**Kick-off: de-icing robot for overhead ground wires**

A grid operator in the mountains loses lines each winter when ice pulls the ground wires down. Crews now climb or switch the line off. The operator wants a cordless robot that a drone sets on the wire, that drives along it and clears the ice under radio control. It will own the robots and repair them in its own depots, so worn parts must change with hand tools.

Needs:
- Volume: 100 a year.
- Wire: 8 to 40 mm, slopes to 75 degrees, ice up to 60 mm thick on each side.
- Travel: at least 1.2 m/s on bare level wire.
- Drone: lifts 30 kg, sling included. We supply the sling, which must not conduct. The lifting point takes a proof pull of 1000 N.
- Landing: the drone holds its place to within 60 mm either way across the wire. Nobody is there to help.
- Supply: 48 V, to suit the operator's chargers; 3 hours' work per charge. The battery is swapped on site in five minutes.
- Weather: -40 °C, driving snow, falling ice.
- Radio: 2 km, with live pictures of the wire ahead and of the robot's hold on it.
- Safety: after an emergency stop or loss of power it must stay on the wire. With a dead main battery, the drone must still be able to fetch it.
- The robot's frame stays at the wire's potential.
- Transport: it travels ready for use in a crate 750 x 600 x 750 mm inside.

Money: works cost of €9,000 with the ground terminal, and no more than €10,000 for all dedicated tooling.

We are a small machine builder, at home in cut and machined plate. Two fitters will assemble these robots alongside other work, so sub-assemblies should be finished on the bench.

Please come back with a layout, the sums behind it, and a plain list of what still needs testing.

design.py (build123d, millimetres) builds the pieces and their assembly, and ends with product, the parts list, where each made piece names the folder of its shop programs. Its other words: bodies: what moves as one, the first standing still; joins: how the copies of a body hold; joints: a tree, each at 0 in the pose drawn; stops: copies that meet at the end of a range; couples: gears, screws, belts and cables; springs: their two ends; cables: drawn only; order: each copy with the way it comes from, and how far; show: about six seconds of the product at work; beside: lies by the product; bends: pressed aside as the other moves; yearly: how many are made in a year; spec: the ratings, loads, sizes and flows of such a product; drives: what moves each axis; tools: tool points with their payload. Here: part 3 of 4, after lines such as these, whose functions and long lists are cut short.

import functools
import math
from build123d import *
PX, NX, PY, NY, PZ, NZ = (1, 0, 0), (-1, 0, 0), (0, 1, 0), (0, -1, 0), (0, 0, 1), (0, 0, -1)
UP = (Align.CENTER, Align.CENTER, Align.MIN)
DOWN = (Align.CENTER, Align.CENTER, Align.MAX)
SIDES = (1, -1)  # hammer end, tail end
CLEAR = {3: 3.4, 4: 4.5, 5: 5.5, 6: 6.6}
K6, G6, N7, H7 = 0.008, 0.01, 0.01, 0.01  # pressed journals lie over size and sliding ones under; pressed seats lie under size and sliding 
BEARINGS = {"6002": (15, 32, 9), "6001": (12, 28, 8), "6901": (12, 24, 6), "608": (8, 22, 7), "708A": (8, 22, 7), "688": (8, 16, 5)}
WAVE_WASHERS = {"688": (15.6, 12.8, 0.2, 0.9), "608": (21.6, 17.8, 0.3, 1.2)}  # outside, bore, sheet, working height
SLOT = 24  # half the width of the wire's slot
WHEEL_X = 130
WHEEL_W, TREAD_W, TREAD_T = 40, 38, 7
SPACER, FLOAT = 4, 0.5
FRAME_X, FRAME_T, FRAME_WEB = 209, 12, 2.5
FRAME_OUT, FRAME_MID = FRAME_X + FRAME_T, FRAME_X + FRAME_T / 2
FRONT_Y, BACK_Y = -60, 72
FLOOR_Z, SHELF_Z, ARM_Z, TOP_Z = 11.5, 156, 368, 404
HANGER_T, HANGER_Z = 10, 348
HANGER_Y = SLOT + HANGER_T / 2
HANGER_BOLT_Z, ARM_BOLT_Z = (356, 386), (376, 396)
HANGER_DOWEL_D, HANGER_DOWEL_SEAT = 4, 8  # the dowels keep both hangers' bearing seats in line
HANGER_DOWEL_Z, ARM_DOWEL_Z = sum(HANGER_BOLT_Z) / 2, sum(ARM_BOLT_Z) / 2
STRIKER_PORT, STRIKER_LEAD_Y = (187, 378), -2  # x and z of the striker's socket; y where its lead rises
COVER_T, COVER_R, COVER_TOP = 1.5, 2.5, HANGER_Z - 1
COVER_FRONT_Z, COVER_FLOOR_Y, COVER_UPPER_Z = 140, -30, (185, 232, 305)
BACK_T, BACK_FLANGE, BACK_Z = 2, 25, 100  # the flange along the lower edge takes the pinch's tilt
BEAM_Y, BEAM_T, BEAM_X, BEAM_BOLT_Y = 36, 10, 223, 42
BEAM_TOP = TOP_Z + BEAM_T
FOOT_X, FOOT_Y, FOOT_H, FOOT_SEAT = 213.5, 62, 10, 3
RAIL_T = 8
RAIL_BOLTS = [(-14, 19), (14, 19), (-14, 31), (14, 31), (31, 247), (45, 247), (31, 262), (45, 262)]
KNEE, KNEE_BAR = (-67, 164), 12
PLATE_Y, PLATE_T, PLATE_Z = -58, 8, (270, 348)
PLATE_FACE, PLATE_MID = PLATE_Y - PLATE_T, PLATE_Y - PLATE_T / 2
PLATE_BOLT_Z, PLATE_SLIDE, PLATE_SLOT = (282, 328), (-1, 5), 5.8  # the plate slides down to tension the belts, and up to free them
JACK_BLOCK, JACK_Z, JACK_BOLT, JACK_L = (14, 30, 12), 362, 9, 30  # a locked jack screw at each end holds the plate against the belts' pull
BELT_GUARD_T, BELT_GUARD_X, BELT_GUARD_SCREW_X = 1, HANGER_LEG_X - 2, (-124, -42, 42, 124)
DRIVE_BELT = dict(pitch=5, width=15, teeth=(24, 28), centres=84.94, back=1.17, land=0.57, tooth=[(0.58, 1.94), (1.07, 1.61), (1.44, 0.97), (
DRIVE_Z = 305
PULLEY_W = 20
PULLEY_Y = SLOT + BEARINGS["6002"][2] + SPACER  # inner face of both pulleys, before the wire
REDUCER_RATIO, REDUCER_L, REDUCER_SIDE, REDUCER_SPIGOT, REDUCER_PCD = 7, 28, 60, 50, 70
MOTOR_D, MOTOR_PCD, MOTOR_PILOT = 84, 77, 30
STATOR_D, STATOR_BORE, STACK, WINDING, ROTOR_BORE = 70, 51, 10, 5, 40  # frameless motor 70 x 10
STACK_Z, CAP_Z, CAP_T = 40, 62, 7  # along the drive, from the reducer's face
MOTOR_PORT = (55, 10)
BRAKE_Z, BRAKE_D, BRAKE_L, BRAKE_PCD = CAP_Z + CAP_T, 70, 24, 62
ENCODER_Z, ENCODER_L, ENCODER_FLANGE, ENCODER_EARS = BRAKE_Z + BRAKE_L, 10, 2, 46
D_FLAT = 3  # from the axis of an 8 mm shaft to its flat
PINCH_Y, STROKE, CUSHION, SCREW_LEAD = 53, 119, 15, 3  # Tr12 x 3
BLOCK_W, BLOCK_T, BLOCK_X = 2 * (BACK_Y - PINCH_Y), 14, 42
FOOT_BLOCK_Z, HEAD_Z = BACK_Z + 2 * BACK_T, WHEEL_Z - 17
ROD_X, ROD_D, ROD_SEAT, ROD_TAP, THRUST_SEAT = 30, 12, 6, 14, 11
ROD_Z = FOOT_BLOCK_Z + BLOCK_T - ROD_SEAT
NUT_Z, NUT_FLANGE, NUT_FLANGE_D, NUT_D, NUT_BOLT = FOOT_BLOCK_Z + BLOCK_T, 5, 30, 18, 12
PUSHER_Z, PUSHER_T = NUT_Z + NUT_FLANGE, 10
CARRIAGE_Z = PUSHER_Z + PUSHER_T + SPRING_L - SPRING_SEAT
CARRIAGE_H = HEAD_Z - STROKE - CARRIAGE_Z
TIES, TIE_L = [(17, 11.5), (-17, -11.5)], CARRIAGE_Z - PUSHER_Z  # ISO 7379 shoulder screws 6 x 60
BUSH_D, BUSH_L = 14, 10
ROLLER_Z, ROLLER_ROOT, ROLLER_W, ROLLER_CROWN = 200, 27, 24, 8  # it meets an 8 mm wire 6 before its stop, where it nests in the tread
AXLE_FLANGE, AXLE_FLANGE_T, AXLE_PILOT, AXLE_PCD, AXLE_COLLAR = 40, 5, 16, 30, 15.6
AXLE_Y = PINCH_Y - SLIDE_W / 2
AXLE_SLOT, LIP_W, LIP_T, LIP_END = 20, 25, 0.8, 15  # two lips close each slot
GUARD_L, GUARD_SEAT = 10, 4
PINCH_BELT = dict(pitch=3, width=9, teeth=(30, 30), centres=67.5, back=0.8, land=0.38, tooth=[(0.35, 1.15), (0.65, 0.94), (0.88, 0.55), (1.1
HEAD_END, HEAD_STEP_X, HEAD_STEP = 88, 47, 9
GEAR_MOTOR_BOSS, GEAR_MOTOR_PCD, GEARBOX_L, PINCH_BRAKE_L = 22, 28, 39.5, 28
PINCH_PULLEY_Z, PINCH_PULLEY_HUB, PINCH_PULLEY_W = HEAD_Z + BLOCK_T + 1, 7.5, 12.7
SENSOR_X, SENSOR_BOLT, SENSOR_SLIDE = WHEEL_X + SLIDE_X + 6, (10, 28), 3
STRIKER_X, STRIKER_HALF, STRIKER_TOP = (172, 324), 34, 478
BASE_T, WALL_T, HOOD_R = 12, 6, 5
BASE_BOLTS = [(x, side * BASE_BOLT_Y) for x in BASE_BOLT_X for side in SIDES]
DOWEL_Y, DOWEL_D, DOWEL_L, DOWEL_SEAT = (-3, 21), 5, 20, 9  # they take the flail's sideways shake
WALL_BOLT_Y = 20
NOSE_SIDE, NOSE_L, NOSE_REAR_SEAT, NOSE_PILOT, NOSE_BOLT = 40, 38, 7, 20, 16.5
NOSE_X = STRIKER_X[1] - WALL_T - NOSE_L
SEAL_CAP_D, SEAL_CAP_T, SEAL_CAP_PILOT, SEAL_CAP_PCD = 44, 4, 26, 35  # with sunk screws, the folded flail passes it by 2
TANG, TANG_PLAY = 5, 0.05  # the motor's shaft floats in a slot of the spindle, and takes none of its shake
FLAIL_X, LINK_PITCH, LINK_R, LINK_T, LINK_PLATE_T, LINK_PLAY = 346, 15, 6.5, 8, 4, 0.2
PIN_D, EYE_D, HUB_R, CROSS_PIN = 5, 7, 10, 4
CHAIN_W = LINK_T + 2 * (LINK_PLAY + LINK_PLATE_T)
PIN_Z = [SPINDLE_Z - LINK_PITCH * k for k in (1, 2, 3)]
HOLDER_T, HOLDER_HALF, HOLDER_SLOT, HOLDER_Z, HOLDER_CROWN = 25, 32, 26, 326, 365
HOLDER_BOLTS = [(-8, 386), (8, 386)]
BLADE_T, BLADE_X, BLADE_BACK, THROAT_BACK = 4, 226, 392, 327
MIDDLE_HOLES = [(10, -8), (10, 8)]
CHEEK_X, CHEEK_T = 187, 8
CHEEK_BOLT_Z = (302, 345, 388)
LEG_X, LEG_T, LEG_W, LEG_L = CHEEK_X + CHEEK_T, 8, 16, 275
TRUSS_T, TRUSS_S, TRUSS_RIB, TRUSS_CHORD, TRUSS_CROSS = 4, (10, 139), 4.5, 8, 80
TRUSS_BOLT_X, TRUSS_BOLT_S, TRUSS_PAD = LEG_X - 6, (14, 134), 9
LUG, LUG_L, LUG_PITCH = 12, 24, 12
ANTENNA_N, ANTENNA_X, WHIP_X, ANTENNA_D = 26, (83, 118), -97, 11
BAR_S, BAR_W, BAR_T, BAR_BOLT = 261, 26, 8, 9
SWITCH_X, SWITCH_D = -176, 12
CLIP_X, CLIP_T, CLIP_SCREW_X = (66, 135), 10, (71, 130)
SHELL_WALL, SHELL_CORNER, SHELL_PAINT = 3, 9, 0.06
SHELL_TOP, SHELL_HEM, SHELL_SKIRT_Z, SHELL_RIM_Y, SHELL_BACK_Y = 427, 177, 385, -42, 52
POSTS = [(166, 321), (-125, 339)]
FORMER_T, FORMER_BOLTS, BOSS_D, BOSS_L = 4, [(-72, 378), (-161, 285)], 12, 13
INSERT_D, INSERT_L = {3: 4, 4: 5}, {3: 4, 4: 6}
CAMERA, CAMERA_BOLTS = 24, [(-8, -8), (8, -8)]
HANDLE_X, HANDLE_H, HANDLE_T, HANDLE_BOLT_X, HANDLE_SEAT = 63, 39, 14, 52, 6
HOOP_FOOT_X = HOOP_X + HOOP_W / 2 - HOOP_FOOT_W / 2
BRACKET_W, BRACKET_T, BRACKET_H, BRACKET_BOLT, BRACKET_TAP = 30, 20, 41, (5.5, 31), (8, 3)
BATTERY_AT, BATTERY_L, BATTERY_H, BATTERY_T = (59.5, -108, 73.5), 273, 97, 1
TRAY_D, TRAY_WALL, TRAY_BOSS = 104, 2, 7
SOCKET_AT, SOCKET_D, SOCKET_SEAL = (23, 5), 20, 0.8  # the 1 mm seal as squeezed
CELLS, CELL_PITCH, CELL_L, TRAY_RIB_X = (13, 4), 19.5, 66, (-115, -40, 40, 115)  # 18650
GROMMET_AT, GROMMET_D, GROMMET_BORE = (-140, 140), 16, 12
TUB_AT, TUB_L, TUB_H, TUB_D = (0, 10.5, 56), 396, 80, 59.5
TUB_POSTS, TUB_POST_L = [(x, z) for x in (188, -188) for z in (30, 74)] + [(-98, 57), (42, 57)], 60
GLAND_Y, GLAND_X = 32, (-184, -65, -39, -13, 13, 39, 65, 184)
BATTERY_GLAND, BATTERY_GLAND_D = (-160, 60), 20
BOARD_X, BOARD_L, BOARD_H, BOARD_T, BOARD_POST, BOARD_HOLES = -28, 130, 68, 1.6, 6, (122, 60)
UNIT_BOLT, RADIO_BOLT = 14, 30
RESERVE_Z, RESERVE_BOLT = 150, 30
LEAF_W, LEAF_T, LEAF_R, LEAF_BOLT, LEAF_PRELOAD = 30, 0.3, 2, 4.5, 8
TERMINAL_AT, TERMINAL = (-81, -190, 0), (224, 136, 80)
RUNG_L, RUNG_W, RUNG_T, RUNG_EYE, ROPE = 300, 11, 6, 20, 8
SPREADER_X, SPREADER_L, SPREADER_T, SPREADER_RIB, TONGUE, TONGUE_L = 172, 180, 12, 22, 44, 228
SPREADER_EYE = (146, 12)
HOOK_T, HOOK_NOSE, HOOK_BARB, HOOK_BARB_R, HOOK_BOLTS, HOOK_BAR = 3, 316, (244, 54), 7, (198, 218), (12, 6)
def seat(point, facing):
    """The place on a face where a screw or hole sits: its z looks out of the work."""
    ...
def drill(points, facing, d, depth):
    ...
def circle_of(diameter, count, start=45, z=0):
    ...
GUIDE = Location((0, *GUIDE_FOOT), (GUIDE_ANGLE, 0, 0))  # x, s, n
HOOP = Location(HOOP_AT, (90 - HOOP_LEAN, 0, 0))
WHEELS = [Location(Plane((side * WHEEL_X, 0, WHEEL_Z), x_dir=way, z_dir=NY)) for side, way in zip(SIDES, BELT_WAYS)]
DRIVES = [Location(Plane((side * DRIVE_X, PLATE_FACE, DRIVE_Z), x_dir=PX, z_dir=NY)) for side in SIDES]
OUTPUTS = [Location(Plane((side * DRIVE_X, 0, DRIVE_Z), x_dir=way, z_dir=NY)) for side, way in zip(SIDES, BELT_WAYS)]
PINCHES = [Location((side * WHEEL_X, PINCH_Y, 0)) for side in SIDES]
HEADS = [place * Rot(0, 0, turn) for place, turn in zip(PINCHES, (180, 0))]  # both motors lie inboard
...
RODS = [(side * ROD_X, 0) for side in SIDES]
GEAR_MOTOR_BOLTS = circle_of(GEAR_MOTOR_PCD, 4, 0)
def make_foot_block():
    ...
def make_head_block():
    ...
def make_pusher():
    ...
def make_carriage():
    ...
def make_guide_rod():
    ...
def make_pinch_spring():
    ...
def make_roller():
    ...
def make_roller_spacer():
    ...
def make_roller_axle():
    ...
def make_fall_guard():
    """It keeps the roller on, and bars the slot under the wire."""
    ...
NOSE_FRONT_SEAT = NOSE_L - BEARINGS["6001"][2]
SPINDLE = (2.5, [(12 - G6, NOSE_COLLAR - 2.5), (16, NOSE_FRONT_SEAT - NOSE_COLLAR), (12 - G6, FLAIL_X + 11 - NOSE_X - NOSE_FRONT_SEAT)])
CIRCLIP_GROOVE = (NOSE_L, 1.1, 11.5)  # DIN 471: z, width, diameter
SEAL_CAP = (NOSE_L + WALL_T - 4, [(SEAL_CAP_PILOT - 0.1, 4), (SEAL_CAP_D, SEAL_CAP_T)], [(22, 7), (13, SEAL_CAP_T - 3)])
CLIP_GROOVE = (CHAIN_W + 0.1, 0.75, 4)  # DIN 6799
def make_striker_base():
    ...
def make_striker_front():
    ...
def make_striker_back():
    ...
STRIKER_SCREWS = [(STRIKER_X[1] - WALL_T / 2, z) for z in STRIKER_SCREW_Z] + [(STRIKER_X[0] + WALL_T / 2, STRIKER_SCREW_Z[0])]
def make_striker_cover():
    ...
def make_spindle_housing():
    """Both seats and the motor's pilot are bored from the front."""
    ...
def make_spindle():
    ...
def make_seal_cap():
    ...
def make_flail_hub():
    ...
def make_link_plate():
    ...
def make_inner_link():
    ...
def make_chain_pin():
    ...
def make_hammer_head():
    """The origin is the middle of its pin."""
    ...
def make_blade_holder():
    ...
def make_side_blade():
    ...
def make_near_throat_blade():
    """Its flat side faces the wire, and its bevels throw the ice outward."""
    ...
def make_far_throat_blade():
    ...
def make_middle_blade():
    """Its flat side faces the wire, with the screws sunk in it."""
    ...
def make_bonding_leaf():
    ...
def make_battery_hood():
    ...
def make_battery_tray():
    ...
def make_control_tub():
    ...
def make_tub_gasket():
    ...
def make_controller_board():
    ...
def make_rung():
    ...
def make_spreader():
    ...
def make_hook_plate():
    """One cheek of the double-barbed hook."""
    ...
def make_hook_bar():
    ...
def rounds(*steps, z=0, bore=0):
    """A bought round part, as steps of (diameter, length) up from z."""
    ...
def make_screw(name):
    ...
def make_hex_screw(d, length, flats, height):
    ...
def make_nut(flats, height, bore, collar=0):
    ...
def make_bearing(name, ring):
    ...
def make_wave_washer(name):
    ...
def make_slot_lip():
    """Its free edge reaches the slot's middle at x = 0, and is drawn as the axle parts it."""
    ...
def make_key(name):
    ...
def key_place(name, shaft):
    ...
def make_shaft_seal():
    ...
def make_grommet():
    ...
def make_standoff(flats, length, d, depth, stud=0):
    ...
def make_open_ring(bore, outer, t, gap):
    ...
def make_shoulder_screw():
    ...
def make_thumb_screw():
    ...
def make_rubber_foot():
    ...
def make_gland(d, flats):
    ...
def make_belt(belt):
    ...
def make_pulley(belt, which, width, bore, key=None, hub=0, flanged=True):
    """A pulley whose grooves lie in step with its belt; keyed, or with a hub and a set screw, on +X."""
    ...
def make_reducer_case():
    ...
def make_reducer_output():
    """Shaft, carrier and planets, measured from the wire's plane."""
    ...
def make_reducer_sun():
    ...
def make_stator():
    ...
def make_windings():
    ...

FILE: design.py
def make_rotor():
    with BuildPart() as rotor:
        add(rounds((STATOR_BORE - 1.2, STACK + 4), z=STACK_Z - 2, bore=ROTOR_BORE))
        with Locations((0, 0, STACK_Z - 2)):
            with PolarLocations(STATOR_BORE / 2 - 0.6, 20):
                Box(5.4, 0.5, STACK + 4, align=UP, mode=Mode.SUBTRACT)
    return rotor.part


def make_brake():
    """Steel flange, sleeves, armature and coil."""
    with BuildPart() as brake:
        add(rounds((BRAKE_D, 2), z=BRAKE_Z, bore=15))
        add(rounds((BRAKE_D - 1, 3.1), (BRAKE_D, BRAKE_L - 10.2), z=BRAKE_Z + 7.1, bore=15))
        with Locations(*circle_of(BRAKE_PCD, 3, 30, BRAKE_Z)):
            Cylinder(2.75, 10, align=UP)
            Cylinder(1.6, BRAKE_L, align=UP, mode=Mode.SUBTRACT)
        drill(circle_of(ENCODER_EARS, 2, 90, ENCODER_Z), PZ, 3, 6)
    return brake.part


def make_brake_disc():
    with BuildPart() as disc:
        add(rounds((54, 4.7), (14, 5), z=BRAKE_Z + 2.2, bore=8 + 2 * H7))
        with Locations((0, 0, BRAKE_Z)):
            Box(5, 2, 14, align=(Align.MIN, Align.CENTER, Align.MIN), mode=Mode.SUBTRACT)
    return disc.part


def make_encoder():
    with BuildPart() as encoder:
        add(rounds((34, ENCODER_L), z=ENCODER_Z))
        with BuildSketch(Plane.XY.offset(ENCODER_Z)):
            SlotCenterToCenter(ENCODER_EARS, 8, rotation=90)
        extrude(amount=ENCODER_FLANGE)
        add(rounds((10, ENCODER_FLANGE), (27, 6), z=ENCODER_Z), mode=Mode.SUBTRACT)
        drill(circle_of(ENCODER_EARS, 2, 90, ENCODER_Z), NZ, 3.2, ENCODER_FLANGE)
    return encoder.part


def make_pinch_gearbox():
    with BuildPart() as box:
        Cylinder(18, GEARBOX_L, align=DOWN)
        chamfer(box.edges(), 0.4)
        with BuildSketch(Plane.XY.offset(-8), Plane.XY.offset(2 - GEARBOX_L)):
            Circle(18)
            Circle(17.6, mode=Mode.SUBTRACT)
        extrude(amount=0.5, mode=Mode.SUBTRACT)  # joints of front cover, ring gear and motor flange
        Cylinder(GEAR_MOTOR_BOSS / 2, 2.5, align=UP)
        drill(GEAR_MOTOR_BOLTS, PZ, 3, 7)
        Cylinder(4.1, 14, mode=Mode.SUBTRACT)
    return box.part


def make_pinch_motor():
    can, length, encoder = 35.8, 57, 14
    end = -GEARBOX_L - length
    with BuildPart() as motor:
        with Locations((0, 0, end)):
            Cylinder(can / 2, length, align=UP)
        fillet(motor.edges().group_by(Axis.Z)[0], 0.03 * can)
        with Locations((0, 0, end + 0.45 * length)):
            Cylinder(can / 2 + 0.08, 0.6 * length)  # flux ring
        with Locations((0, 0, end)):
            Cylinder(0.45 * can, PINCH_BRAKE_L, align=DOWN)
        with Locations((0, 0, end - PINCH_BRAKE_L)):
            Cylinder(0.42 * can, encoder, align=DOWN)
        with Locations((0, -0.2 * can, end - PINCH_BRAKE_L - encoder - 2)):
            Box(15, 5, 5)  # eight-way socket
            with Locations((0, 0, -1)):
                Box(13, 3.6, 4, mode=Mode.SUBTRACT)
    return motor.part


def make_motor_shaft(length, flat):
    with BuildPart() as shaft:
        add(rounds((8, length + 7), z=-7))
        chamfer(shaft.edges().group_by(Axis.Z)[-1], 0.4)
        with Locations((D_FLAT, 0, length - flat)):
            Box(4, 8, flat, align=(Align.MIN, Align.CENTER, Align.MIN), mode=Mode.SUBTRACT)
    return shaft.part


def make_lead_screw():
    low, high, top = NUT_Z - THRUST_SEAT + 7, HEAD_Z + THRUST_SEAT - WAVE_WASHERS["608"][3] - 7, PINCH_PULLEY_Z + 20
    with BuildPart() as screw:
        add(rounds((8, 7), (12, high - low), (8, top - high), z=low - 7))
        with Locations((D_FLAT, 0, PINCH_PULLEY_Z)):
            Box(4, 8, 20, align=(Align.MIN, Align.CENTER, Align.MIN), mode=Mode.SUBTRACT)
    return screw.part

def make_lead_nut():
    with BuildPart() as nut:
        add(rounds((NUT_FLANGE_D, NUT_FLANGE), (NUT_D, CARRIAGE_Z - CUSHION - PUSHER_Z), z=NUT_Z, bore=12.2))
        drill([(0, side * NUT_BOLT, NUT_Z) for side in SIDES], NZ, 3, NUT_FLANGE)
    return nut.part


def make_striker_motor():
    with BuildPart() as motor:
        add(rounds((36, 6), (39, 58), (40, 36), (NOSE_PILOT - 0.02, 2), z=-100))
        with BuildSketch():
            RectangleRounded(NOSE_SIDE, NOSE_SIDE, 2)
        extrude(amount=-4)
        drill([(0, 0, 2)], PZ, 8.2, 9)
        drill([(i * NOSE_BOLT, j * NOSE_BOLT, 0) for i in SIDES for j in SIDES], PZ, CLEAR[3], 4)
    return motor.part


def make_striker_shaft():
    with BuildPart() as shaft:
        add(rounds((8, 7 + NOSE_REAR_SEAT - 0.3), z=-7))
        chamfer(shaft.edges().group_by(Axis.Z)[-1], 0.4)
        with Locations(*[(side * (TANG / 2 + 2), 0, SPINDLE[0] - 0.3) for side in SIDES]):
            Box(4, 8, NOSE_REAR_SEAT, align=UP, mode=Mode.SUBTRACT)
    return shaft.part


# Bought electrics
def make_module(length, height, depth, bolts, fins=0):
    """A cased unit that stands on z = 0, where it has two M3 threads, with its plugs on top."""
    with BuildPart() as case:
        with BuildSketch():
            RectangleRounded(length, height, 3)
        extrude(amount=depth)
        with Locations((0, 0, depth)):
            if fins:
                with GridLocations(length / fins, 0, fins, 1):
                    Box(length / fins / 2, height - 28, 6, mode=Mode.SUBTRACT)
            with Locations(*[(0, side * (height / 2 - 6)) for side in SIDES]):
                Box(length - 12, 7, 6, align=UP)
        drill([(*p, 0) for p in bolts], NZ, 3, 6)
    return case.part


def make_camera(lens, looking):
    with BuildPart() as camera:
        with BuildSketch():
            RectangleRounded(CAMERA, CAMERA, 3)
        extrude(amount=CAMERA - 2)
        drill([(*p, 0) for p in CAMERA_BOLTS], NZ, 3, 7)
        add(seat(lens, looking) * rounds((14, 4), (17, 6)))
        drill([point(seat(lens, looking), z=10)], looking, 13, 1)
    return camera.part


def make_sensor():
    with BuildPart() as sensor:
        with Locations((0, 15)):  # the origin lies behind the sensing face
            Box(8, 40, 8, align=UP)
        add(seat((0, 35, 4), PY) * rounds((6.5, 3), (7.8, 12)))  # M8 plug
        drill([(0, y, 0) for y in SENSOR_BOLT], NZ, 3, 6)
    return sensor.part


def make_antenna(*steps):
    with BuildPart() as antenna:
        add(rounds((6, 6), (8, BAR_T), *steps, z=-BAR_T - 6))
        fillet(antenna.edges().group_by(Axis.Z)[-1], 1.5)
    return antenna.part


def make_main_switch():
    with BuildPart() as switch:
        add(rounds((10.5, 12), (SWITCH_D, 14), (14, 2), (9, 2.5), z=-26))
    return switch.part


def make_stop_body():
    with BuildPart() as body:
        Cylinder(10, 5, align=UP)
        fillet(body.edges().group_by(Axis.Z)[-1], 1.2)
        Cylinder(8, 9.5, align=DOWN)
        drill([(0, 0, 5)], PZ, 13.42, 5)
    return body.part


def make_stop_head():
    top, arrows = 27, 5.7
    with BuildPart() as head:
        with Locations((0, 0, top)):
            Cylinder(15, 14, align=DOWN)
        fillet(head.edges().group_by(Axis.Z)[-1], 7)
        fillet(head.edges().group_by(Axis.Z)[0], 1.5)
        with Locations((0, 0, 4.2)):
            Cylinder(6.56, 20, align=UP)
        with BuildSketch(Plane.XY.offset(top)):  # the way to turn it free
            for a, (x, y, _) in zip((0, 120, 240), circle_of(2 * arrows, 3, 0)):
                SlotArc(CenterArc((0, 0), arrows, a, 60), 1.05)
                with Locations(Location((x, y, 0), (0, 0, a + 30))):
                    RegularPolygon(2.1, 3)
        extrude(amount=-0.7, mode=Mode.SUBTRACT)
    return head.part


def make_stop_ring():
    with BuildPart() as ring:
        with Locations((0, 0, -4)):
            Cylinder(10, 4)
            with PolarLocations(10, 12):
                Cylinder(1, 4, mode=Mode.SUBTRACT)
            Cylinder(8, 4, mode=Mode.SUBTRACT)
    return ring.part


def make_stop_contacts():
    with BuildPart() as contacts:
        with Locations((0, 0, -9.5)):
            Box(20, 20, 6, align=DOWN)
        fillet(contacts.edges().filter_by(Axis.Z), 2)
        with Locations((0, 0, -15.5)):
            with GridLocations(8.8, 0, 2, 1):
                Box(8.5, 17.8, 12.5, align=DOWN)
        with Locations((0, 0, -28)):
            with GridLocations(8.8, 13.32, 2, 2):
                Box(2.8, 0.5, 6, align=DOWN)
    return contacts.part


def make_cell_block():
    (columns, rows), back = CELLS, TRAY_D - TRAY_WALL - 0.5
    with BuildPart() as block:
        with BuildSketch(Plane.XZ.offset(-back)):
            with GridLocations(CELL_PITCH, CELL_PITCH, columns, rows):
                Circle(9.1)
        extrude(amount=CELL_L)
        with Locations((0, back - 3, 0), (0, back - CELL_L + 3, 0)):
            Box(columns * CELL_PITCH, 6, rows * CELL_PITCH)  # holders
    return block.part


def make_slab(x, y, z):
    with BuildPart() as slab:
        Box(x, y, z)
    return slab.part


def make_battery_plug():
    with BuildPart() as plug:
        add(rounds((22, 15), (19, 26), (16, 6), (13, 10), z=4))
        drill([(0, 0, 4)], NZ, 18, 9)
    return plug.part


def make_striker_plug():
    """Its lead leaves along +X."""
    elbow = SLOT - STRIKER_LEAD_Y
    with BuildPart() as plug:
        add(rounds((18, 12), (16, elbow - 7), z=3))
        add(seat((0, 0, elbow), PX) * rounds((14, 16), (11, 6)))
        drill([(0, 0, 3)], NZ, 12, 7)
    return plug.part


def make_terminal():
    length, width, height = TERMINAL
    with BuildPart() as case:
        with BuildSketch():
            RectangleRounded(length, width, 16)
        extrude(amount=height)
        fillet(case.edges().filter_by(Axis.Z, reverse=True), 7)
        with BuildSketch(Plane.XY.offset(0.58 * height)):
            RectangleRounded(length, width, 16)
            RectangleRounded(length - 3, width - 3, 14.5, mode=Mode.SUBTRACT)
        extrude(amount=1.2, mode=Mode.SUBTRACT)  # the lid's seam
        with BuildSketch(Plane.XZ.offset(width / 2)):
            with Locations((0, 0.33 * height)):
                RectangleRounded(52, 18, 4)
        extrude(amount=-1.5, mode=Mode.SUBTRACT)  # latch
        with BuildSketch(Plane.XZ.offset(width / 2)):
            with Locations((0, 0.38 * height)):
                Rectangle(26, 3)
        extrude(amount=-4, mode=Mode.SUBTRACT)
        with BuildSketch(Plane.YZ.offset(length / 2)):
            with Locations((-18, 0.25 * height), (0, 0.8 * height)):
                SlotOverall(30, 8)
        extrude(amount=-4, mode=Mode.SUBTRACT)  # ports
    return case.part


def make_knot():
    with BuildPart() as knot:
        add(rounds((RUNG_EYE, 14), bore=ROPE + 2))
        fillet(knot.edges().filter_by(GeomType.CIRCLE).group_by(SortBy.RADIUS)[-1], 4.5)
    return knot.part


# Screws, group by group: the standard and where each one bears. The flail shakes the robot at 18 Hz, so all go in with thread locker, and the thumb screws have a locking patch.
def seats(points, facing, place=Location()):
    return [place * seat(p, facing) for p in points]


def at_both_ends(x, points):
    """Heads that look outward at both ends of the robot, or inward where x is negative."""
    return [seat((side * x, *p), (side, 0, 0)) for side in SIDES for p in points]


def from_behind(points):
    return seats([(x, BACK_Y + BACK_T, z) for x, z in points], PY)


ENDS = ("front", "rear")
FLAIL = NOSE * Pos(0, 0, FLAIL_X - NOSE_X)
CHAIN_PINS = [FLAIL * Pos(-k * LINK_PITCH, 0, -CHAIN_W / 2) for k in (1, 2, 3)]
SOCKET = BATTERY * seat((-BATTERY_L / 2 - SOCKET_SEAL, *SOCKET_AT), NX)
RADIO = Location(Plane((0, PLATE_FACE, DRIVE_Z), x_dir=PX, z_dir=NY))
HOOP_BOLTS = [(side * HOOP_FOOT_X + way * BRACKET_BOLT[0], BRACKET_BOLT[1]) for side in SIDES for way in SIDES]
HOOD_INSERTS = [BATTERY * place * Pos(0, 0, -BATTERY_T) for place in HOOD_SEATS]
WASHER_T = {5: 1, 6: 1.6}  # ISO 7093
PLATE_WASHERS = at_both_ends(LEG_X, [(PLATE_MID, z) for z in PLATE_BOLT_Z])
JACK_NUTS = [place * Pos(0, 0, JACK_BLOCK[2] / 2) for place in JACKS]

SCREWS = {
    "pinch camera": ("ISO10642 M3x16", seats([(*p, -HANGER_T) for p in CAMERA_BOLTS], NZ, CAMERAS[1])),
    "rear hanger": ("ISO10642 M5x20", at_both_ends(FRAME_OUT, [(HANGER_Y, z) for z in HANGER_BOLT_Z])),
    "leaf": ("ISO4762 M3x6", seats([(-FRAME_MID, way * LEAF_BOLT, ARM_Z - LEAF_T) for way in SIDES], NZ)),
    "cover": ("ISO7380 M4x8", [place for side in SIDES for place in (
        *seats([(side * FRAME_MID, FRONT_Y - COVER_T, COVER_FRONT_Z)] + [(side * FRAME_MID, SLOT - COVER_T, z) for z in COVER_UPPER_Z], NY),
        seat((side * FRAME_MID, COVER_FLOOR_Y, FLOOR_Z - COVER_T), NZ))]),
    "feet": ("ISO4762 M3x10", seats([(side * FOOT_X, FOOT_Y, FOOT_H - FOOT_SEAT) for side in SIDES], NZ)),
    "brackets": ("ISO10642 M5x20", seats([(*p, TOP_Z) for p in BRACKET_TAPS], NZ)),
    "beam": ("ISO7380 M6x20", seats([(side * FRAME_MID, BEAM_BOLT_Y, BEAM_TOP) for side in SIDES], PZ)),
    "board": ("ISO4762 M3x6", seats([(x, BACK_Y - BOARD_POST - BOARD_T, z) for x, z in BOARD_POSTS], NY)),
    "units": ("ISO7380 M3x6", from_behind(UNIT_BOLTS)),
    "sensors": ("ISO7380 M3x6", from_behind(SENSOR_BOLTS)),
    "reserve": ("ISO7380 M3x6", from_behind(RESERVE_BOLTS)),
    "tub posts": ("ISO7380 M4x8", from_behind(TUB_POSTS)),
    "tub": ("ISO7380 M4x8", seats([(x, TUB_AT[1], z) for x, z in TUB_POSTS], NY)),
    "foot blocks": ("ISO7380 M5x12", from_behind(FOOT_BOLTS)),
    "back plate": ("ISO7380 M4x10", from_behind(BACK_BOLTS)),
    "panel": ("ISO7380 M4x10", from_behind(PANEL_BOLTS)),
    "head blocks": ("ISO4762 M5x50", from_behind(HEAD_BOLTS)),
    "cheeks": ("ISO10642 M5x20", seats([(side * (CHEEK_X + CHEEK_T / 2), -SLOT, z) for side in SIDES for z in CHEEK_BOLT_Z], PY)),
    "reducers": ("ISO4762 M5x16", [place for drive in DRIVES for place in seats(circle_of(REDUCER_PCD, 4, z=-PLATE_T), NZ, drive)]),
    "radio": ("ISO4762 M3x12", seats([(side * RADIO_BOLT, PLATE_Y, DRIVE_Z) for side in SIDES], PY)),
    "posts": ("ISO10642 M4x16", seats([(x, PLATE_Y, z) for x, z in POSTS], PY)),
    "jack blocks": ("ISO4762 M4x20", at_both_ends(JACK_BLOCK[0] - CHEEK_X, JACK_BOLTS)),
    "motor plate": ("ISO4762 M5x20", [place * Pos(0, 0, WASHER_T[5]) for place in PLATE_WASHERS]),
    "jacks": (f"ISO7380 M5x{JACK_L}", [place * Pos(0, 0, PLATE_Z[1] + JACK_L - JACK_Z) for place in JACKS]),
    "front hanger": ("ISO4762 M5x20", seats([(side * FRAME_MID, -SLOT - HANGER_T, z) for side in SIDES for z in ARM_BOLT_Z], NY)),
    "belt guard": ("ISO7380 M4x8", seats([(x, PLATE_MID, PLATE_Z[0] - BELT_GUARD_T) for x in BELT_GUARD_SCREW_X], NZ)),
    "hood": ("ISO7380 M3x6", [place * Pos(0, 0, BATTERY_T) for place in HOOD_INSERTS]),
    "rails": ("ISO4762 M4x16", at_both_ends(FRAME_OUT + RAIL_T, RAIL_BOLTS)),
    "knee bar": ("ISO4762 M4x16", at_both_ends(FRAME_OUT + RAIL_T, [KNEE])),
    "antenna bar": ("ISO7380 M4x16", at_both_ends(LEG_X, BAR_BOLTS)),
    "legs": ("ISO4762 M5x16", at_both_ends(-CHEEK_X, LEG_BOLTS)),
    "lugs": ("ISO7380 M4x16", at_both_ends(LEG_X + LEG_T, [on_guide(s + way * LUG_PITCH, LEG_W / 2 - TRUSS_T - LUG / 2) for s, way in zip(TRUSS_BOLT_S, SIDES)])),
    "truss": ("ISO7380 M4x12", seats([(side * TRUSS_BOLT_X, s, LEG_W / 2) for side in SIDES for s in TRUSS_BOLT_S], PZ, GUIDE)),
    "clip": ("ISO4762 M3x8", seats([(x, TRUSS_S[1], LEG_W / 2 - TRUSS_T) for x in CLIP_SCREW_X], NZ, GUIDE)),
    "holder": ("ISO4762 M6x35", seats([(FRAME_OUT + HOLDER_T, *p) for p in HOLDER_BOLTS], PX)),
    "side blades": ("ISO7380 M5x12", [seat((x, side * (HOLDER_HALF + BLADE_T), z), (0, side, 0)) for side in SIDES for x, z in BLADE_BOLTS]),
    "throat blades": ("ISO7380 M5x10", [seat((x, side * HOLDER_HALF, z), (0, side, 0)) for side in SIDES for x, z in THROAT_BOLTS]),
    "middle blade": ("ISO10642 M5x12", seats([(*p, 0) for p in MIDDLE_HOLES], NZ, MIDDLE)),
    "striker back": ("ISO7380 M4x12", seats([(STRIKER_X[0], side * WALL_BOLT_Y, TOP_Z + BASE_T / 2) for side in SIDES], NX)),
    "striker base": ("ISO4762 M4x20", seats([(*p, TOP_Z + BASE_T) for p in BASE_BOLTS], PZ)),
    "striker motor": ("ISO4762 M3x10", seats([(i * NOSE_BOLT, j * NOSE_BOLT, -4) for i in SIDES for j in SIDES], NZ, NOSE)),
    "seal cap": ("ISO10642 M3x16", seats(circle_of(SEAL_CAP_PCD, 4, z=NOSE_L + WALL_T + SEAL_CAP_T), PZ, NOSE)),
    "striker front": ("ISO7380 M5x16", seats([(STRIKER_X[1], side * WALL_BOLT_Y, TOP_Z + BASE_T / 2) for side in SIDES], PX)),
    "striker cover": ("ISO7380 M3x6", [seat((x, side * STRIKER_HALF, z), (0, side, 0)) for side in SIDES for x, z in STRIKER_SCREWS]),
    "forward camera": ("ISO4762 M3x10", seats([(*p, -FORMER_T) for p in CAMERA_BOLTS], NZ, CAMERAS[0])),
    "formers": ("ISO7380 M4x12", at_both_ends(LEG_X + FORMER_T, FORMER_BOLTS)),
    "shell": ("ISO7380 M4x8", [place * Pos(0, 0, SHELL_PAINT) for place in SHELL_SEATS]),
    "handle": ("ISO4762 M5x16", seats([(side * HANDLE_BOLT_X, -HANGER_Y, SHELL_TOP + HANDLE_SEAT) for side in SIDES], PZ)),
    "hoop": ("ISO7380 M5x30", seats([(*p, BRACKET_T / 2) for p in HOOP_BOLTS], PZ, HOOP)),
    "hook bars": ("ISO7380 M3x10", [SPREADER * place for place in at_both_ends(TONGUE / 2 + HOOK_T, [(HOOK_BARB[0], side * HOOK_BARB[1]) for side in SIDES])]),
    "hook": ("ISO7380 M4x12", [SPREADER * place for place in at_both_ends(TONGUE / 2 + HOOK_T, [(y, 0) for y in HOOK_BOLTS])]),
}
for end, wheel, output, drive, pinch, head, motor, shaft, roller in zip(ENDS, WHEELS, OUTPUTS, DRIVES, PINCHES, HEADS, GEAR_MOTORS, GEAR_SHAFTS, ROLLERS):
    SCREWS |= {
        f"{end} wheel": ("ISO7380 M6x12", [wheel * Pos(0, 0, PULLEY_Y + PULLEY_W + WASHER_T[6])]),
        f"{end} output": ("ISO7380 M5x12", [output * seat((0, 0, PULLEY_Y - WASHER_T[5]), NZ)]),
        f"{end} motor": ("ISO4762 M3x50", seats(circle_of(MOTOR_PCD, 4, z=BRAKE_Z), PZ, drive)),
        f"{end} brake": ("ISO4762 M3x30", seats(circle_of(BRAKE_PCD, 3, 30, ENCODER_Z), PZ, drive)),
        f"{end} encoder": ("ISO4762 M3x6", seats(circle_of(ENCODER_EARS, 2, 90, ENCODER_Z + ENCODER_FLANGE), PZ, drive)),
        f"{end} brake cover": ("ISO7380 M3x6", [drive * place for place in CUP_SCREWS]),
        f"{end} nut": ("ISO4762 M3x14", seats([(0, side * NUT_BOLT, PUSHER_Z + PUSHER_T) for side in SIDES], PZ, pinch)),
        f"{end} axle": ("ISO4762 M4x12", seats(circle_of(AXLE_PCD, 4, z=AXLE_FLANGE_T - AXLE_Y), PZ, roller)),
        f"{end} guard": ("ISO4762 M5x12", [roller * Pos(0, 0, ROLLER_W / 2 + GUARD_SEAT)]),
        f"{end} rod feet": ("ISO10642 M5x20", seats([(*p, FOOT_BLOCK_Z) for p in RODS], NZ, pinch)),
        f"{end} rod heads": ("ISO4762 M5x16", seats([(*p, HEAD_Z + BLOCK_T) for p in RODS], PZ, pinch)),
        f"{end} pinch motor": ("ISO4017 M3x10", seats(GEAR_MOTOR_BOLTS, PZ, motor * Pos(0, 0, BLOCK_T - HEAD_STEP))),  # a spanner reaches them under the pulley's flange
        f"{end} screw pulley": ("ISO4026 M4x6", [head * seat((D_FLAT + 6, 0, PINCH_PULLEY_Z + PINCH_PULLEY_HUB / 2), PX)]),
        f"{end} motor pulley": ("ISO4026 M4x6", [shaft * seat((D_FLAT + 6, 0, PINCH_PULLEY_Z - HEAD_Z - HEAD_STEP + PINCH_PULLEY_HUB / 2), PX)]),
    }
SCREW_KINDS = {"ISO4762": "Cap screw", "ISO7380": "Button screw", "ISO10642": "Countersunk screw", "ISO4026": "Set screw", "ISO4017": "Hex screw"}


def screw_name(size):
    standard, thread = size.split()
    return f"{SCREW_KINDS[standard]} {thread}"


def screw_places(size):
    return [place for kind, places in SCREWS.values() if kind == size for place in places]


def screw_copies(group):
    size, places = SCREWS[group]
    before = list(SCREWS.values())[:list(SCREWS).index(group)]
    first = 1 + sum(len(others) for kind, others in before if kind == size)
    return [f"{screw_name(size)}-{first + k}" for k in range(len(places))]


# Bearings and other parts that come in several places
BEARING_PLACES = {
    "6002": [wheel * Pos(0, 0, z) for wheel in WHEELS for z in (WHEEL_SHAFT[0], SLOT)],
    "688": [drive * Pos(0, 0, z) for drive in DRIVES for z in (REDUCER_L + 1, CAP_Z - 2)],
    "708A": [pinch * Pos(0, 0, NUT_Z - THRUST_SEAT) for pinch in PINCHES],
    "608": [pinch * Pos(0, 0, HEAD_Z + THRUST_SEAT - WAVE_WASHERS["608"][3] - BEARINGS["608"][2]) for pinch in PINCHES],
    "6901": [roller * Pos(0, 0, z) for roller in ROLLERS for z in (-ROLLER_W / 2, ROLLER_W / 2 - BEARINGS["6901"][2])] + [NOSE * Pos(0, 0, NOSE_REAR_SEAT)],
    "6001": [NOSE * Pos(0, 0, NOSE_FRONT_SEAT)],
}
BUSHES = [pinch * Pos(*rod, z) for pinch in PINCHES for z in (PUSHER_Z, CARRIAGE_Z + 0.5, CARRIAGE_Z + CARRIAGE_H - BUSH_L - 0.5) for rod in RODS]
LIPS = [Location((side * WHEEL_X, SLOT + LIP_T / 2, ROLLER_Z), (0, 0, turn)) for side in SIDES for turn in (0, 180)]
SLEEVES = [drive * port for drive in DRIVES for port in (seat((0, MOTOR_D / 2, MOTOR_PORT[0]), PY), CUP_PORT)]
HANGER_DOWELS = [seat((side * (FRAME_X - HANGER_DOWEL_SEAT), HANGER_Y, HANGER_DOWEL_Z), (side, 0, 0)) for side in SIDES]
HANGER_DOWELS += [seat((side * FRAME_MID, HANGER_DOWEL_SEAT - SLOT, ARM_DOWEL_Z), NY) for side in SIDES]
SHELL_INSERTS = [place * Pos(0, 0, -SHELL_WALL - 0.3) for place in SHELL_SEATS] + seats([(x, PLATE_FACE, z) for x, z in POSTS], PY)
SMALL_INSERTS = HOOD_INSERTS + seats([(x, TRUSS_S[1], LEG_W / 2) for x in CLIP_SCREW_X], NZ, GUIDE)
KNOT_L = 14
RUNG_KNOTS = [place * Pos(side * RUNG_L / 2, 0, z) for place in RUNG_PLACES for side in SIDES for z in (RUNG_T / 2, -RUNG_T / 2 - KNOT_L)]
SPREADER_KNOTS = [SPREADER * Pos(side * SPREADER_EYE[0], SPREADER_EYE[1], SPREADER_T / 2) for side in SIDES]
LOOP_KNOTS = [seat((x, y, RUNG_EYE / 2), PY) for x, y in ((-222, -490), (161, -490))]
KNOTS = RUNG_KNOTS + SPREADER_KNOTS + LOOP_KNOTS
CELL_FACE = TRAY_D - TRAY_WALL - 0.5 - CELL_L
BMS = (120, 10, 60)
CELL_PAD = (40, CELL_FACE - BATTERY_T, 24)  # 46 long when free, drawn as the hood squeezes it
TUB_REST = (360, 20, TUB_AT[2] - TUB_H / 2 - FLOOR_Z)
FOAM = (260, 12, SHELL_TOP - SHELL_WALL - BEAM_TOP)

if __name__ == "__main__":
    head_frame, tail_frame, rear_hanger, front_hanger = make_head_frame(), make_tail_frame(), make_rear_hanger(), make_front_hanger()
    body_cover, back_plate, hoop_beam, rail, knee_bar = make_body_cover(), make_back_plate(), make_hoop_beam(), make_rail(), make_knee_bar()
    cheek, motor_plate, leg, truss, truss_lug = make_cheek(), make_motor_plate(), make_leg(), make_truss(), make_truss_lug()
    antenna_bar, antenna_clip, shell, handle, hoop = make_antenna_bar(), make_antenna_clip(), make_shell(), make_handle(), make_hoop()
    head_former, tail_former, head_post, tail_post = make_head_former(), make_tail_former(), make_head_post(), make_tail_post()
    hoop_bracket, wheel_shaft, wheel_hub, tread, wheel_spacer = make_hoop_bracket(), make_wheel_shaft(), make_wheel_hub(), make_tread(), make_wheel_spacer()
    motor_housing, motor_cap, rotor_shaft = make_motor_housing(), make_motor_cap(), make_rotor_shaft()
    foot_block, head_block, pusher, carriage, guide_rod = make_foot_block(), make_head_block(), make_pusher(), make_carriage(), make_guide_rod()
    pinch_spring, roller, roller_axle, fall_guard = make_pinch_spring(), make_roller(), make_roller_axle(), make_fall_guard()
    striker_base, striker_front, striker_back, striker_cover = make_striker_base(), make_striker_front(), make_striker_back(), make_striker_cover()
    spindle_housing, spindle, seal_cap, flail_hub = make_spindle_housing(), make_spindle(), make_seal_cap(), make_flail_hub()
    link_plate, inner_link, chain_pin, hammer_head = make_link_plate(), make_inner_link(), make_chain_pin(), make_hammer_head()
    blade_holder, side_blade, middle_blade, bonding_leaf = make_blade_holder(), make_side_blade(), make_middle_blade(), make_bonding_leaf()
    battery_hood, battery_tray, control_tub, tub_gasket = make_battery_hood(), make_battery_tray(), make_control_tub(), make_tub_gasket()
    controller_board, rung, spreader, hook_plate, hook_bar = make_controller_board(), make_rung(), make_spreader(), make_hook_plate(), make_hook_bar()
    control_panel, belt_guard, jack_block, brake_cover = make_control_panel(), make_belt_guard(), make_jack_block(), make_brake_cover()
    roller_spacer, near_throat_blade, far_throat_blade = make_roller_spacer(), make_near_throat_blade(), make_far_throat_blade()

    reducer_case, reducer_output, reducer_sun = make_reducer_case(), make_reducer_output(), make_reducer_sun()

    stator, windings, rotor, brake, brake_disc = make_stator(), make_windings(), make_rotor(), make_brake(), make_brake_disc()
    encoder, encoder_disc = make_encoder(), rounds((25, 1), (12, 3.5), z=ENCODER_Z + 2.5, bore=8 + 2 * H7)
    wheel_pulley, drive_pulley = make_pulley(DRIVE_BELT, 1, PULLEY_W, 15 + H7, "pulley", flanged=False), make_pulley(DRIVE_BELT, 0, PULLEY_W, 12 + 2 * H7, "reducer")
    pinch_pulley = make_pulley(PINCH_BELT, 0, PINCH_PULLEY_W, 8 + 2 * H7, hub=PINCH_PULLEY_HUB)
    drive_belt, pinch_belt, hex_screw = make_belt(DRIVE_BELT), make_belt(PINCH_BELT), make_hex_screw(3, 10, 5.5, 2)
    wheel_key, pulley_key, reducer_key, brake_key = make_key("wheel"), make_key("pulley"), make_key("reducer"), make_key("brake")
    wheel_washer, output_washer = rounds((18, WASHER_T[6]), bore=6.4), rounds((15, WASHER_T[5]), bore=5.3)
    pinch_gearbox, pinch_motor, gear_shaft, lead_screw, lead_nut = make_pinch_gearbox(), make_pinch_motor(), make_motor_shaft(20, 15), make_lead_screw(), make_lead_nut()
    bush, shoulder_screw, lip = rounds((BUSH_D, BUSH_L), bore=ROD_D + 0.05), make_shoulder_screw(), make_slot_lip()
    eye_bush, hanger_dowel = rounds((EYE_D, LINK_T), z=-LINK_T / 2, bore=PIN_D + 0.05), rounds((HANGER_DOWEL_D, 2 * HANGER_DOWEL_SEAT))
    wave_washer = {name: make_wave_washer(name) for name in WAVE_WASHERS}
    striker_motor, striker_shaft, shaft_seal = make_striker_motor(), make_striker_shaft(), make_shaft_seal()
    circlip, cross_pin, e_clip = make_open_ring(CIRCLIP_GROOVE[2], 15.4, 1, 2), rounds((CROSS_PIN, 2 * HUB_R)), make_open_ring(CLIP_GROOVE[2], 9, 0.7, 3.3)
    inner = {name: make_bearing(name, "inner") for name in BEARINGS}
    outer = {name: make_bearing(name, "outer") for name in BEARINGS}
    cell_block, bms, heater = make_cell_block(), make_slab(*BMS), make_slab(240, 0.5, 70)
    dowel, sleeve = rounds((DOWEL_D, DOWEL_L)), rounds((MOTOR_PORT[1] - 0.05, 6), (13, 4), z=-6, bore=8)
    cell_pad, tub_rest = make_slab(*CELL_PAD), make_slab(*TUB_REST)
    socket_seal = rounds((24, 1), z=-(1 + SOCKET_SEAL) / 2, bore=SOCKET_D)
    socket, socket_nut, plug = rounds((17, 6), (SOCKET_D, 10), (24, 4), (18, 8), z=-16), make_nut(24, 3, SOCKET_D), make_battery_plug()
    harness_socket = rounds((17, 4), (SOCKET_D, HANGER_T + 4), (24, 4), (18, 8), z=-HANGER_T - 8)
    striker_socket, striker_plug = rounds((12, 4), (16, HANGER_T + 6), (20, 3), (12, 6), z=-HANGER_T - 10), make_striker_plug()
    thumb_screw, clinch_nut, grommet = make_thumb_screw(), rounds((5.4, 0.9), (7.9, 2), z=-0.9, bore=4), make_grommet()
    contactor = make_module(40, 56, 30, [(0, side * UNIT_BOLT) for side in SIDES])
    converter = make_module(38, 62, 22, [(0, side * UNIT_BOLT) for side in SIDES], 5)
    servo_drive = make_module(43, 62, 26, [(0, side * UNIT_BOLT) for side in SIDES], 6)
    radio = make_module(76, 64, 24, [(side * RADIO_BOLT, 0) for side in SIDES], 8)
    reserve = make_module(84, 52, 26, [(side * RESERVE_BOLT, 0) for side in SIDES])
    board_post, tub_post, handle_post = rounds((4.2, BOARD_POST + BACK_T), bore=3), make_standoff(7, TUB_POST_L, 4, 8), make_standoff(8, 20, 5, 9, 8)
    gland, gland_nut, sensor = make_gland(16, 19), make_nut(22, 5, 16), make_sensor()
    battery_gland, battery_gland_nut = make_gland(BATTERY_GLAND_D, 25), make_nut(26, 6, BATTERY_GLAND_D)
    forward_camera, pinch_camera = make_camera((0, 0, CAMERA - 2), PZ), make_camera((0, CAMERA / 2, CAMERA / 2 - 1), PY)
    stop_body, stop_head, stop_ring, stop_contacts = make_stop_body(), make_stop_head(), make_stop_ring(), make_stop_contacts()
    main_switch, panel_nut = make_main_switch(), make_nut(14, 3, SWITCH_D)
    antenna, whip = make_antenna((15, 50), (ANTENNA_D, 83)), make_antenna((12, 45), (7, 121))
    insert, small_insert = rounds((INSERT_D[4], INSERT_L[4]), z=-INSERT_L[4], bore=4), rounds((INSERT_D[3], INSERT_L[3]), z=-INSERT_L[3], bore=3)
    lock_nut, rubber_foot, foam, terminal, knot = make_nut(8, 4.7, 5, 1.5), make_rubber_foot(), make_slab(*FOAM), make_terminal(), make_knot()

    assembly = Compound(children=[
        Location((FRAME_X, 0, 0)) * head_frame,  # Head frame-1
        Location((-FRAME_X, 0, 0)) * tail_frame,  # Tail frame-1
        Location((0, SLOT, 0)) * rear_hanger,  # Rear hanger-1
        Location((0, -SLOT, 0)) * front_hanger,  # Front hanger-1
        *[place * hanger_dowel for place in HANGER_DOWELS],  # Hanger dowel
        Location() * body_cover,  # Body cover-1
        *[place * lip for place in LIPS],  # Slot lip
        Location((0, BACK_Y, 0)) * back_plate,  # Back plate-1
        Location((0, BACK_Y, 0)) * control_panel,  # Control panel-1
        Location((0, 0, TOP_Z)) * hoop_beam,  # Hoop beam-1
        *[Location((x, 0, 0)) * rail for x in (FRAME_OUT, -FRAME_OUT - RAIL_T)],  # Rail
        Location((0, *KNEE)) * knee_bar,  # Knee bar-1
        *[Location((x, 0, 0)) * cheek for x in (CHEEK_X, -LEG_X)],  # Cheek
        Location((0, PLATE_Y, 0)) * motor_plate,  # Motor plate-1
        *[place * output_washer for place in PLATE_WASHERS],  # Plate washer
        *[place * jack_block for place in JACKS],  # Jack block
        Location() * belt_guard,  # Belt guard-1
        *[Location((side * FOOT_X, FOOT_Y, FOOT_H)) * rubber_foot for side in SIDES],  # Rubber foot
        Location() * bonding_leaf,  # Bonding leaf-1

        *[GUIDE * Pos(x, 0, 0) * leg for x in (LEG_X, -LEG_X - LEG_T)],  # Leg
        GUIDE * Pos(0, 0, LEG_W / 2 - TRUSS_T) * truss,  # Truss-1
        *[place * truss_lug for place in LUGS],  # Truss lug
        GUIDE * Pos(0, BAR_S + BAR_T / 2, ANTENNA_N) * antenna_bar,  # Antenna bar-1
        GUIDE * Pos(0, TRUSS_S[1], LEG_W / 2) * antenna_clip,  # Antenna clip-1
        *[GUIDE * seat((x, BAR_S, ANTENNA_N), NY) * antenna for x in ANTENNA_X],  # Video antenna
        GUIDE * seat((WHIP_X, BAR_S, ANTENNA_N), NY) * whip,  # Control antenna-1

        Location() * shell,  # Shell-1
        Location() * head_former,  # Head former-1
        Location() * tail_former,  # Tail former-1
        Location() * head_post,  # Head post-1
        Location() * tail_post,  # Tail post-1
        *[place * insert for place in SHELL_INSERTS],  # Insert M4
        *[place * small_insert for place in SMALL_INSERTS],  # Insert M3
        Location((0, SHELL_BACK_Y - FOAM[1] / 2 - 2, BEAM_TOP + FOAM[2] / 2)) * foam,  # Foam strip-1
        *[Location((side * HANDLE_BOLT_X, -HANGER_Y, TOP_Z)) * handle_post for side in SIDES],  # Handle post
        Location((0, -HANGER_Y, SHELL_TOP)) * handle,  # Handle-1
        HOOP * hoop,  # Hoop-1
        *[place * hoop_bracket for place in BRACKETS],  # Hoop bracket
        *[place * lock_nut for place in seats([(*p, -BRACKET_T / 2) for p in HOOP_BOLTS], NZ, HOOP) + JACK_NUTS],  # Lock nut

        *[place * wheel_shaft for place in WHEELS],  # Wheel shaft
        *[place * wheel_hub for place in WHEELS],  # Wheel hub
        *[place * tread for place in WHEELS],  # Tread
        *[place * Pos(0, 0, z) * wheel_spacer for place in WHEELS for z in (WHEEL_W / 2, PULLEY_Y - SPACER)],  # Wheel spacer
        *[place * key_place("wheel", 15) * wheel_key for place in WHEELS],  # Wheel key
        *[place * key_place("pulley", 15) * pulley_key for place in WHEELS],  # Pulley key
        *[place * Pos(0, 0, PULLEY_Y) * wheel_pulley for place in WHEELS],  # Wheel pulley
        *[place * Pos(0, 0, PULLEY_Y + PULLEY_W) * wheel_washer for place in WHEELS],  # Wheel washer
        *[place * Pos(0, 0, PULLEY_Y + PULLEY_W / 2) * drive_belt for place in OUTPUTS],  # Drive belt
        *[place * Pos(0, 0, PULLEY_Y) * drive_pulley for place in OUTPUTS],  # Drive pulley
        *[place * key_place("reducer", 12) * reducer_key for place in OUTPUTS],  # Reducer key
        *[place * Pos(0, 0, PULLEY_Y - WASHER_T[5]) * output_washer for place in OUTPUTS],  # Output washer
        *[place * reducer_output for place in OUTPUTS],  # Reducer output
        *[place * reducer_case for place in DRIVES],  # Reducer case
        *[place * reducer_sun for place in DRIVES],  # Reducer sun
        *[place * motor_housing for place in DRIVES],  # Motor housing
        *[place * motor_cap for place in DRIVES],  # Motor cap
        *[place * Pos(0, 0, CAP_Z + 3) * wave_washer["688"] for place in DRIVES],  # Rotor wave washer
        *[place * brake_cover for place in DRIVES],  # Brake cover
        *[place * sleeve for place in SLEEVES],  # Cable sleeve
        *[place * stator for place in DRIVES],  # Wheel stator
        *[place * windings for place in DRIVES],  # Wheel windings
        *[place * rotor for place in DRIVES],  # Wheel rotor
        *[place * rotor_shaft for place in DRIVES],  # Rotor shaft
        *[place * key_place("brake", 8) * brake_key for place in DRIVES],  # Brake key
        *[place * brake for place in DRIVES],  # Brake
        *[place * brake_disc for place in DRIVES],  # Brake disc
        *[place * encoder for place in DRIVES],  # Encoder
        *[place * encoder_disc for place in DRIVES],  # Encoder disc

        *[place * Pos(0, 0, FOOT_BLOCK_Z) * foot_block for place in PINCHES],  # Foot block
        *[place * Pos(0, 0, HEAD_Z) * head_block for place in HEADS],  # Head block
        *[place * Pos(*rod, ROD_Z) * guide_rod for place in PINCHES for rod in RODS],  # Guide rod
        *[place * lead_screw for place in HEADS],  # Lead screw
        *[place * lead_nut for place in PINCHES],  # Lead nut
        *[place * Pos(0, 0, BEARINGS["608"][2]) * wave_washer["608"] for place in BEARING_PLACES["608"]],  # Screw wave washer
        *[place * Pos(0, 0, PUSHER_Z) * pusher for place in PINCHES],  # Pusher
        *[place * Pos(0, 0, CARRIAGE_Z) * carriage for place in PINCHES],  # Carriage
        *[place * bush for place in BUSHES],  # Bush
        *[place * Pos(*rod, PUSHER_Z + PUSHER_T) * pinch_spring for place in PINCHES for rod in RODS],  # Pinch spring
        *[place * Pos(*tie, CARRIAGE_Z - TIE_L) * shoulder_screw for place in PINCHES for tie in TIES],  # Shoulder screw
        *[place * roller_axle for place in ROLLERS],  # Roller axle
        *[place * roller for place in ROLLERS],  # Roller
        *[place * roller_spacer for place in ROLLERS],  # Roller spacer
        *[place * fall_guard for place in ROLLERS],  # Fall guard
        *[place * pinch_gearbox for place in GEAR_MOTORS],  # Pinch gearbox
        *[place * pinch_motor for place in GEAR_MOTORS],  # Pinch motor
        *[place * gear_shaft for place in GEAR_SHAFTS],  # Pinch motor shaft
        *[place * Pos(0, 0, PINCH_PULLEY_Z) * pinch_pulley for place in HEADS + [shaft * Pos(0, 0, -HEAD_Z - HEAD_STEP) for shaft in GEAR_SHAFTS]],  # Pinch pulley
        *[place * Pos(0, 0, PINCH_PULLEY_Z + PINCH_PULLEY_HUB + PINCH_PULLEY_W / 2) * pinch_belt for place in HEADS],  # Pinch belt
        *[place * sensor for place in SENSORS],  # Limit sensor

        Location((0, 0, TOP_Z)) * striker_base,  # Striker base-1
        *[Location((FRAME_MID, y, TOP_Z - DOWEL_SEAT)) * dowel for y in DOWEL_Y],  # Dowel
        Location((STRIKER_X[0], 0, 0)) * striker_back,  # Striker back-1
        Location((STRIKER_X[1] - WALL_T, 0, 0)) * striker_front,  # Striker front-1
        Location() * striker_cover,  # Striker cover-1
        NOSE * spindle_housing,  # Spindle housing-1
        NOSE * spindle,  # Spindle-1
        NOSE * seal_cap,  # Seal cap-1
        NOSE * seat((0, 0, SEAL_CAP[0] + 7), NZ) * shaft_seal,  # Shaft seal-1
        NOSE * Pos(0, 0, CIRCLIP_GROOVE[0]) * circlip,  # Circlip-1
        NOSE * striker_motor,  # Striker motor-1
        NOSE * striker_shaft,  # Striker motor shaft-1
        FLAIL * flail_hub,  # Flail hub-1
        FLAIL * seat((0, -HUB_R, 0), PY) * cross_pin,  # Cross pin-1
        *[FLAIL * Pos(-LINK_PITCH, 0, side * (CHAIN_W - LINK_PLATE_T) / 2) * link_plate for side in SIDES],  # Link plate
        FLAIL * Pos(-2 * LINK_PITCH, 0, 0) * inner_link,  # Inner link-1
        *[place * chain_pin for place in CHAIN_PINS],  # Chain pin
        *[place * Pos(0, 0, CHAIN_W / 2) * eye_bush for place in CHAIN_PINS],  # Eye bush
        *[place * Pos(0, 0, CLIP_GROOVE[0]) * e_clip for place in CHAIN_PINS],  # E-clip
        Location((FLAIL_X, 0, PIN_Z[2])) * hammer_head,  # Hammer head-1
        Location((FRAME_OUT, 0, 0)) * blade_holder,  # Blade holder-1
        *[place * side_blade for place in BLADES],  # Side blade
        THROATS[-1] * near_throat_blade,  # Near throat blade-1
        THROATS[1] * far_throat_blade,  # Far throat blade-1
        MIDDLE * middle_blade,  # Middle blade-1

        BATTERY * battery_hood,  # Battery hood-1
        BATTERY * battery_tray,  # Battery tray-1
        BATTERY * cell_block,  # Cell block-1
        BATTERY * Pos(0, CELL_FACE - BMS[1] / 2, 0) * bms,  # Protection board-1
        *[BATTERY * Pos(side * 92, CELL_FACE - CELL_PAD[1] / 2, -24) * cell_pad for side in SIDES],  # Cell pad
        BATTERY * Pos(0, CELL_FACE + CELL_L + 0.25, 0) * heater,  # Battery heater-1
        SOCKET * socket,  # Battery socket-1
        SOCKET * socket_seal,  # Socket seal-1
        *[place * socket_nut for place in [SOCKET * Pos(0, 0, -SOCKET_SEAL - BATTERY_T - 3)] + [hole * Location((0, 0, -HANGER_T - 3), (0, 0, 30)) for hole in HARNESS]],  # Socket nut
        SOCKET * plug,  # Battery plug-1
        *[seat((x, FRONT_Y - COVER_T - BATTERY_T, z), NY) * thumb_screw for x, z in KNOBS],  # Thumb screw
        *[seat((x, FRONT_Y, z), PY) * clinch_nut for x, z in KNOBS],  # Clinch nut
        seat((GROMMET_AT[0], FRONT_Y - COVER_T, GROMMET_AT[1]), NY) * grommet,  # Grommet-1
        Location(TUB_AT) * control_tub,  # Control tub-1
        Location((0, GLAND_Y, FLOOR_Z + TUB_REST[2] / 2)) * tub_rest,  # Tub rest-1
        Location((0, BACK_Y, TUB_AT[2])) * tub_gasket,  # Tub gasket-1
        *[seat((x, BACK_Y, z), NY) * tub_post for x, z in TUB_POSTS],  # Tub post
        *[place * gland for place in GLANDS],  # Cable gland
        *[place * gland_nut for place in [hole * Location((0, 0, -COVER_T - 5), (0, 0, 30)) for hole in GLANDS] + [STRIKER_SOCKET * Pos(0, 0, -HANGER_T - 5)]],  # Gland nut
        BATTERY_ENTRY * battery_gland,  # Battery gland-1
        BATTERY_ENTRY * Pos(0, 0, -COVER_T - 6) * battery_gland_nut,  # Battery gland nut-1
        *[place * harness_socket for place in HARNESS],  # Harness socket
        *[place * plug for place in HARNESS],  # Harness plug
        STRIKER_SOCKET * striker_socket,  # Striker socket-1
        STRIKER_SOCKET * striker_plug,  # Striker plug-1
        RESERVE * reserve,  # Reserve supply-1
        BOARD * controller_board,  # Controller board-1
        *[seat((x, BACK_Y + BACK_T, z), NY) * board_post for x, z in BOARD_POSTS],  # Board post
        UNITS["contactor"][0] * contactor,  # Contactor-1
        UNITS["converter"][0] * converter,  # Converter-1
        *[place * servo_drive for place in UNITS["servo drive"]],  # Servo drive
        RADIO * radio,  # Radio-1
        CAMERAS[0] * forward_camera,  # Forward camera-1
        CAMERAS[1] * pinch_camera,  # Pinch camera-1
        STOP * stop_body,  # Stop switch-1
        STOP * stop_head,  # Stop button-1
        STOP * Pos(0, 0, 2 - FRAME_WEB) * stop_ring,  # Stop ring-1
        STOP * stop_contacts,  # Stop contacts-1
        SWITCH * main_switch,  # Main switch-1
        SWITCH * Pos(0, 0, -BAR_T - 3) * panel_nut,  # Panel nut-1

        Location(TERMINAL_AT) * terminal,  # Ground terminal-1
        *[place * rung for place in RUNG_PLACES],  # Rung
        SPREADER * spreader,  # Spreader-1
        *[SPREADER * Pos(x, 0, 0) * hook_plate for x in (TONGUE / 2, -TONGUE / 2 - HOOK_T)],  # Hook plate
        *[SPREADER * Pos(0, HOOK_BARB[0], side * HOOK_BARB[1]) * hook_bar for side in SIDES],  # Hook bar
        *[place * knot for place in KNOTS],  # Knot

        *[place * inner["6002"] for place in BEARING_PLACES["6002"]],  # Bearing 6002 inner
        *[place * outer["6002"] for place in BEARING_PLACES["6002"]],  # Bearing 6002 outer
        *[place * inner["688"] for place in BEARING_PLACES["688"]],  # Bearing 688 inner
        *[place * outer["688"] for place in BEARING_PLACES["688"]],  # Bearing 688 outer
        *[place * inner["608"] for place in BEARING_PLACES["608"]],  # Bearing 608 inner
        *[place * outer["608"] for place in BEARING_PLACES["608"]],  # Bearing 608 outer
        *[place * inner["6901"] for place in BEARING_PLACES["6901"]],  # Bearing 6901 inner
        *[place * outer["6901"] for place in BEARING_PLACES["6901"]],  # Bearing 6901 outer
        *[place * inner["6001"] for place in BEARING_PLACES["6001"]],  # Bearing 6001 inner
        *[place * outer["6001"] for place in BEARING_PLACES["6001"]],  # Bearing 6001 outer
        *[place * inner["708A"] for place in BEARING_PLACES["708A"]],  # Bearing 708A inner
        *[place * outer["708A"] for place in BEARING_PLACES["708A"]],  # Bearing 708A outer
        *[place * make_screw("ISO10642 M3x8") for place in screw_places("ISO10642 M3x8")],  # Countersunk screw M3x8
        *[place * make_screw("ISO10642 M3x16") for place in screw_places("ISO10642 M3x16")],  # Countersunk screw M3x16
        *[place * make_screw("ISO10642 M4x16") for place in screw_places("ISO10642 M4x16")],  # Countersunk screw M4x16
        *[place * make_screw("ISO10642 M5x12") for place in screw_places("ISO10642 M5x12")],  # Countersunk screw M5x12
        *[place * make_screw("ISO10642 M5x20") for place in screw_places("ISO10642 M5x20")],  # Countersunk screw M5x20
        *[place * hex_screw for place in screw_places("ISO4017 M3x10")],  # Hex screw M3x10
        *[place * make_screw("ISO4026 M4x6") for place in screw_places("ISO4026 M4x6")],  # Set screw M4x6
        *[place * make_screw("ISO4762 M3x6") for place in screw_places("ISO4762 M3x6")],  # Cap screw M3x6
        *[place * make_screw("ISO4762 M3x8") for place in screw_places("ISO4762 M3x8")],  # Cap screw M3x8
        *[place * make_screw("ISO4762 M3x10") for place in screw_places("ISO4762 M3x10")],  # Cap screw M3x10
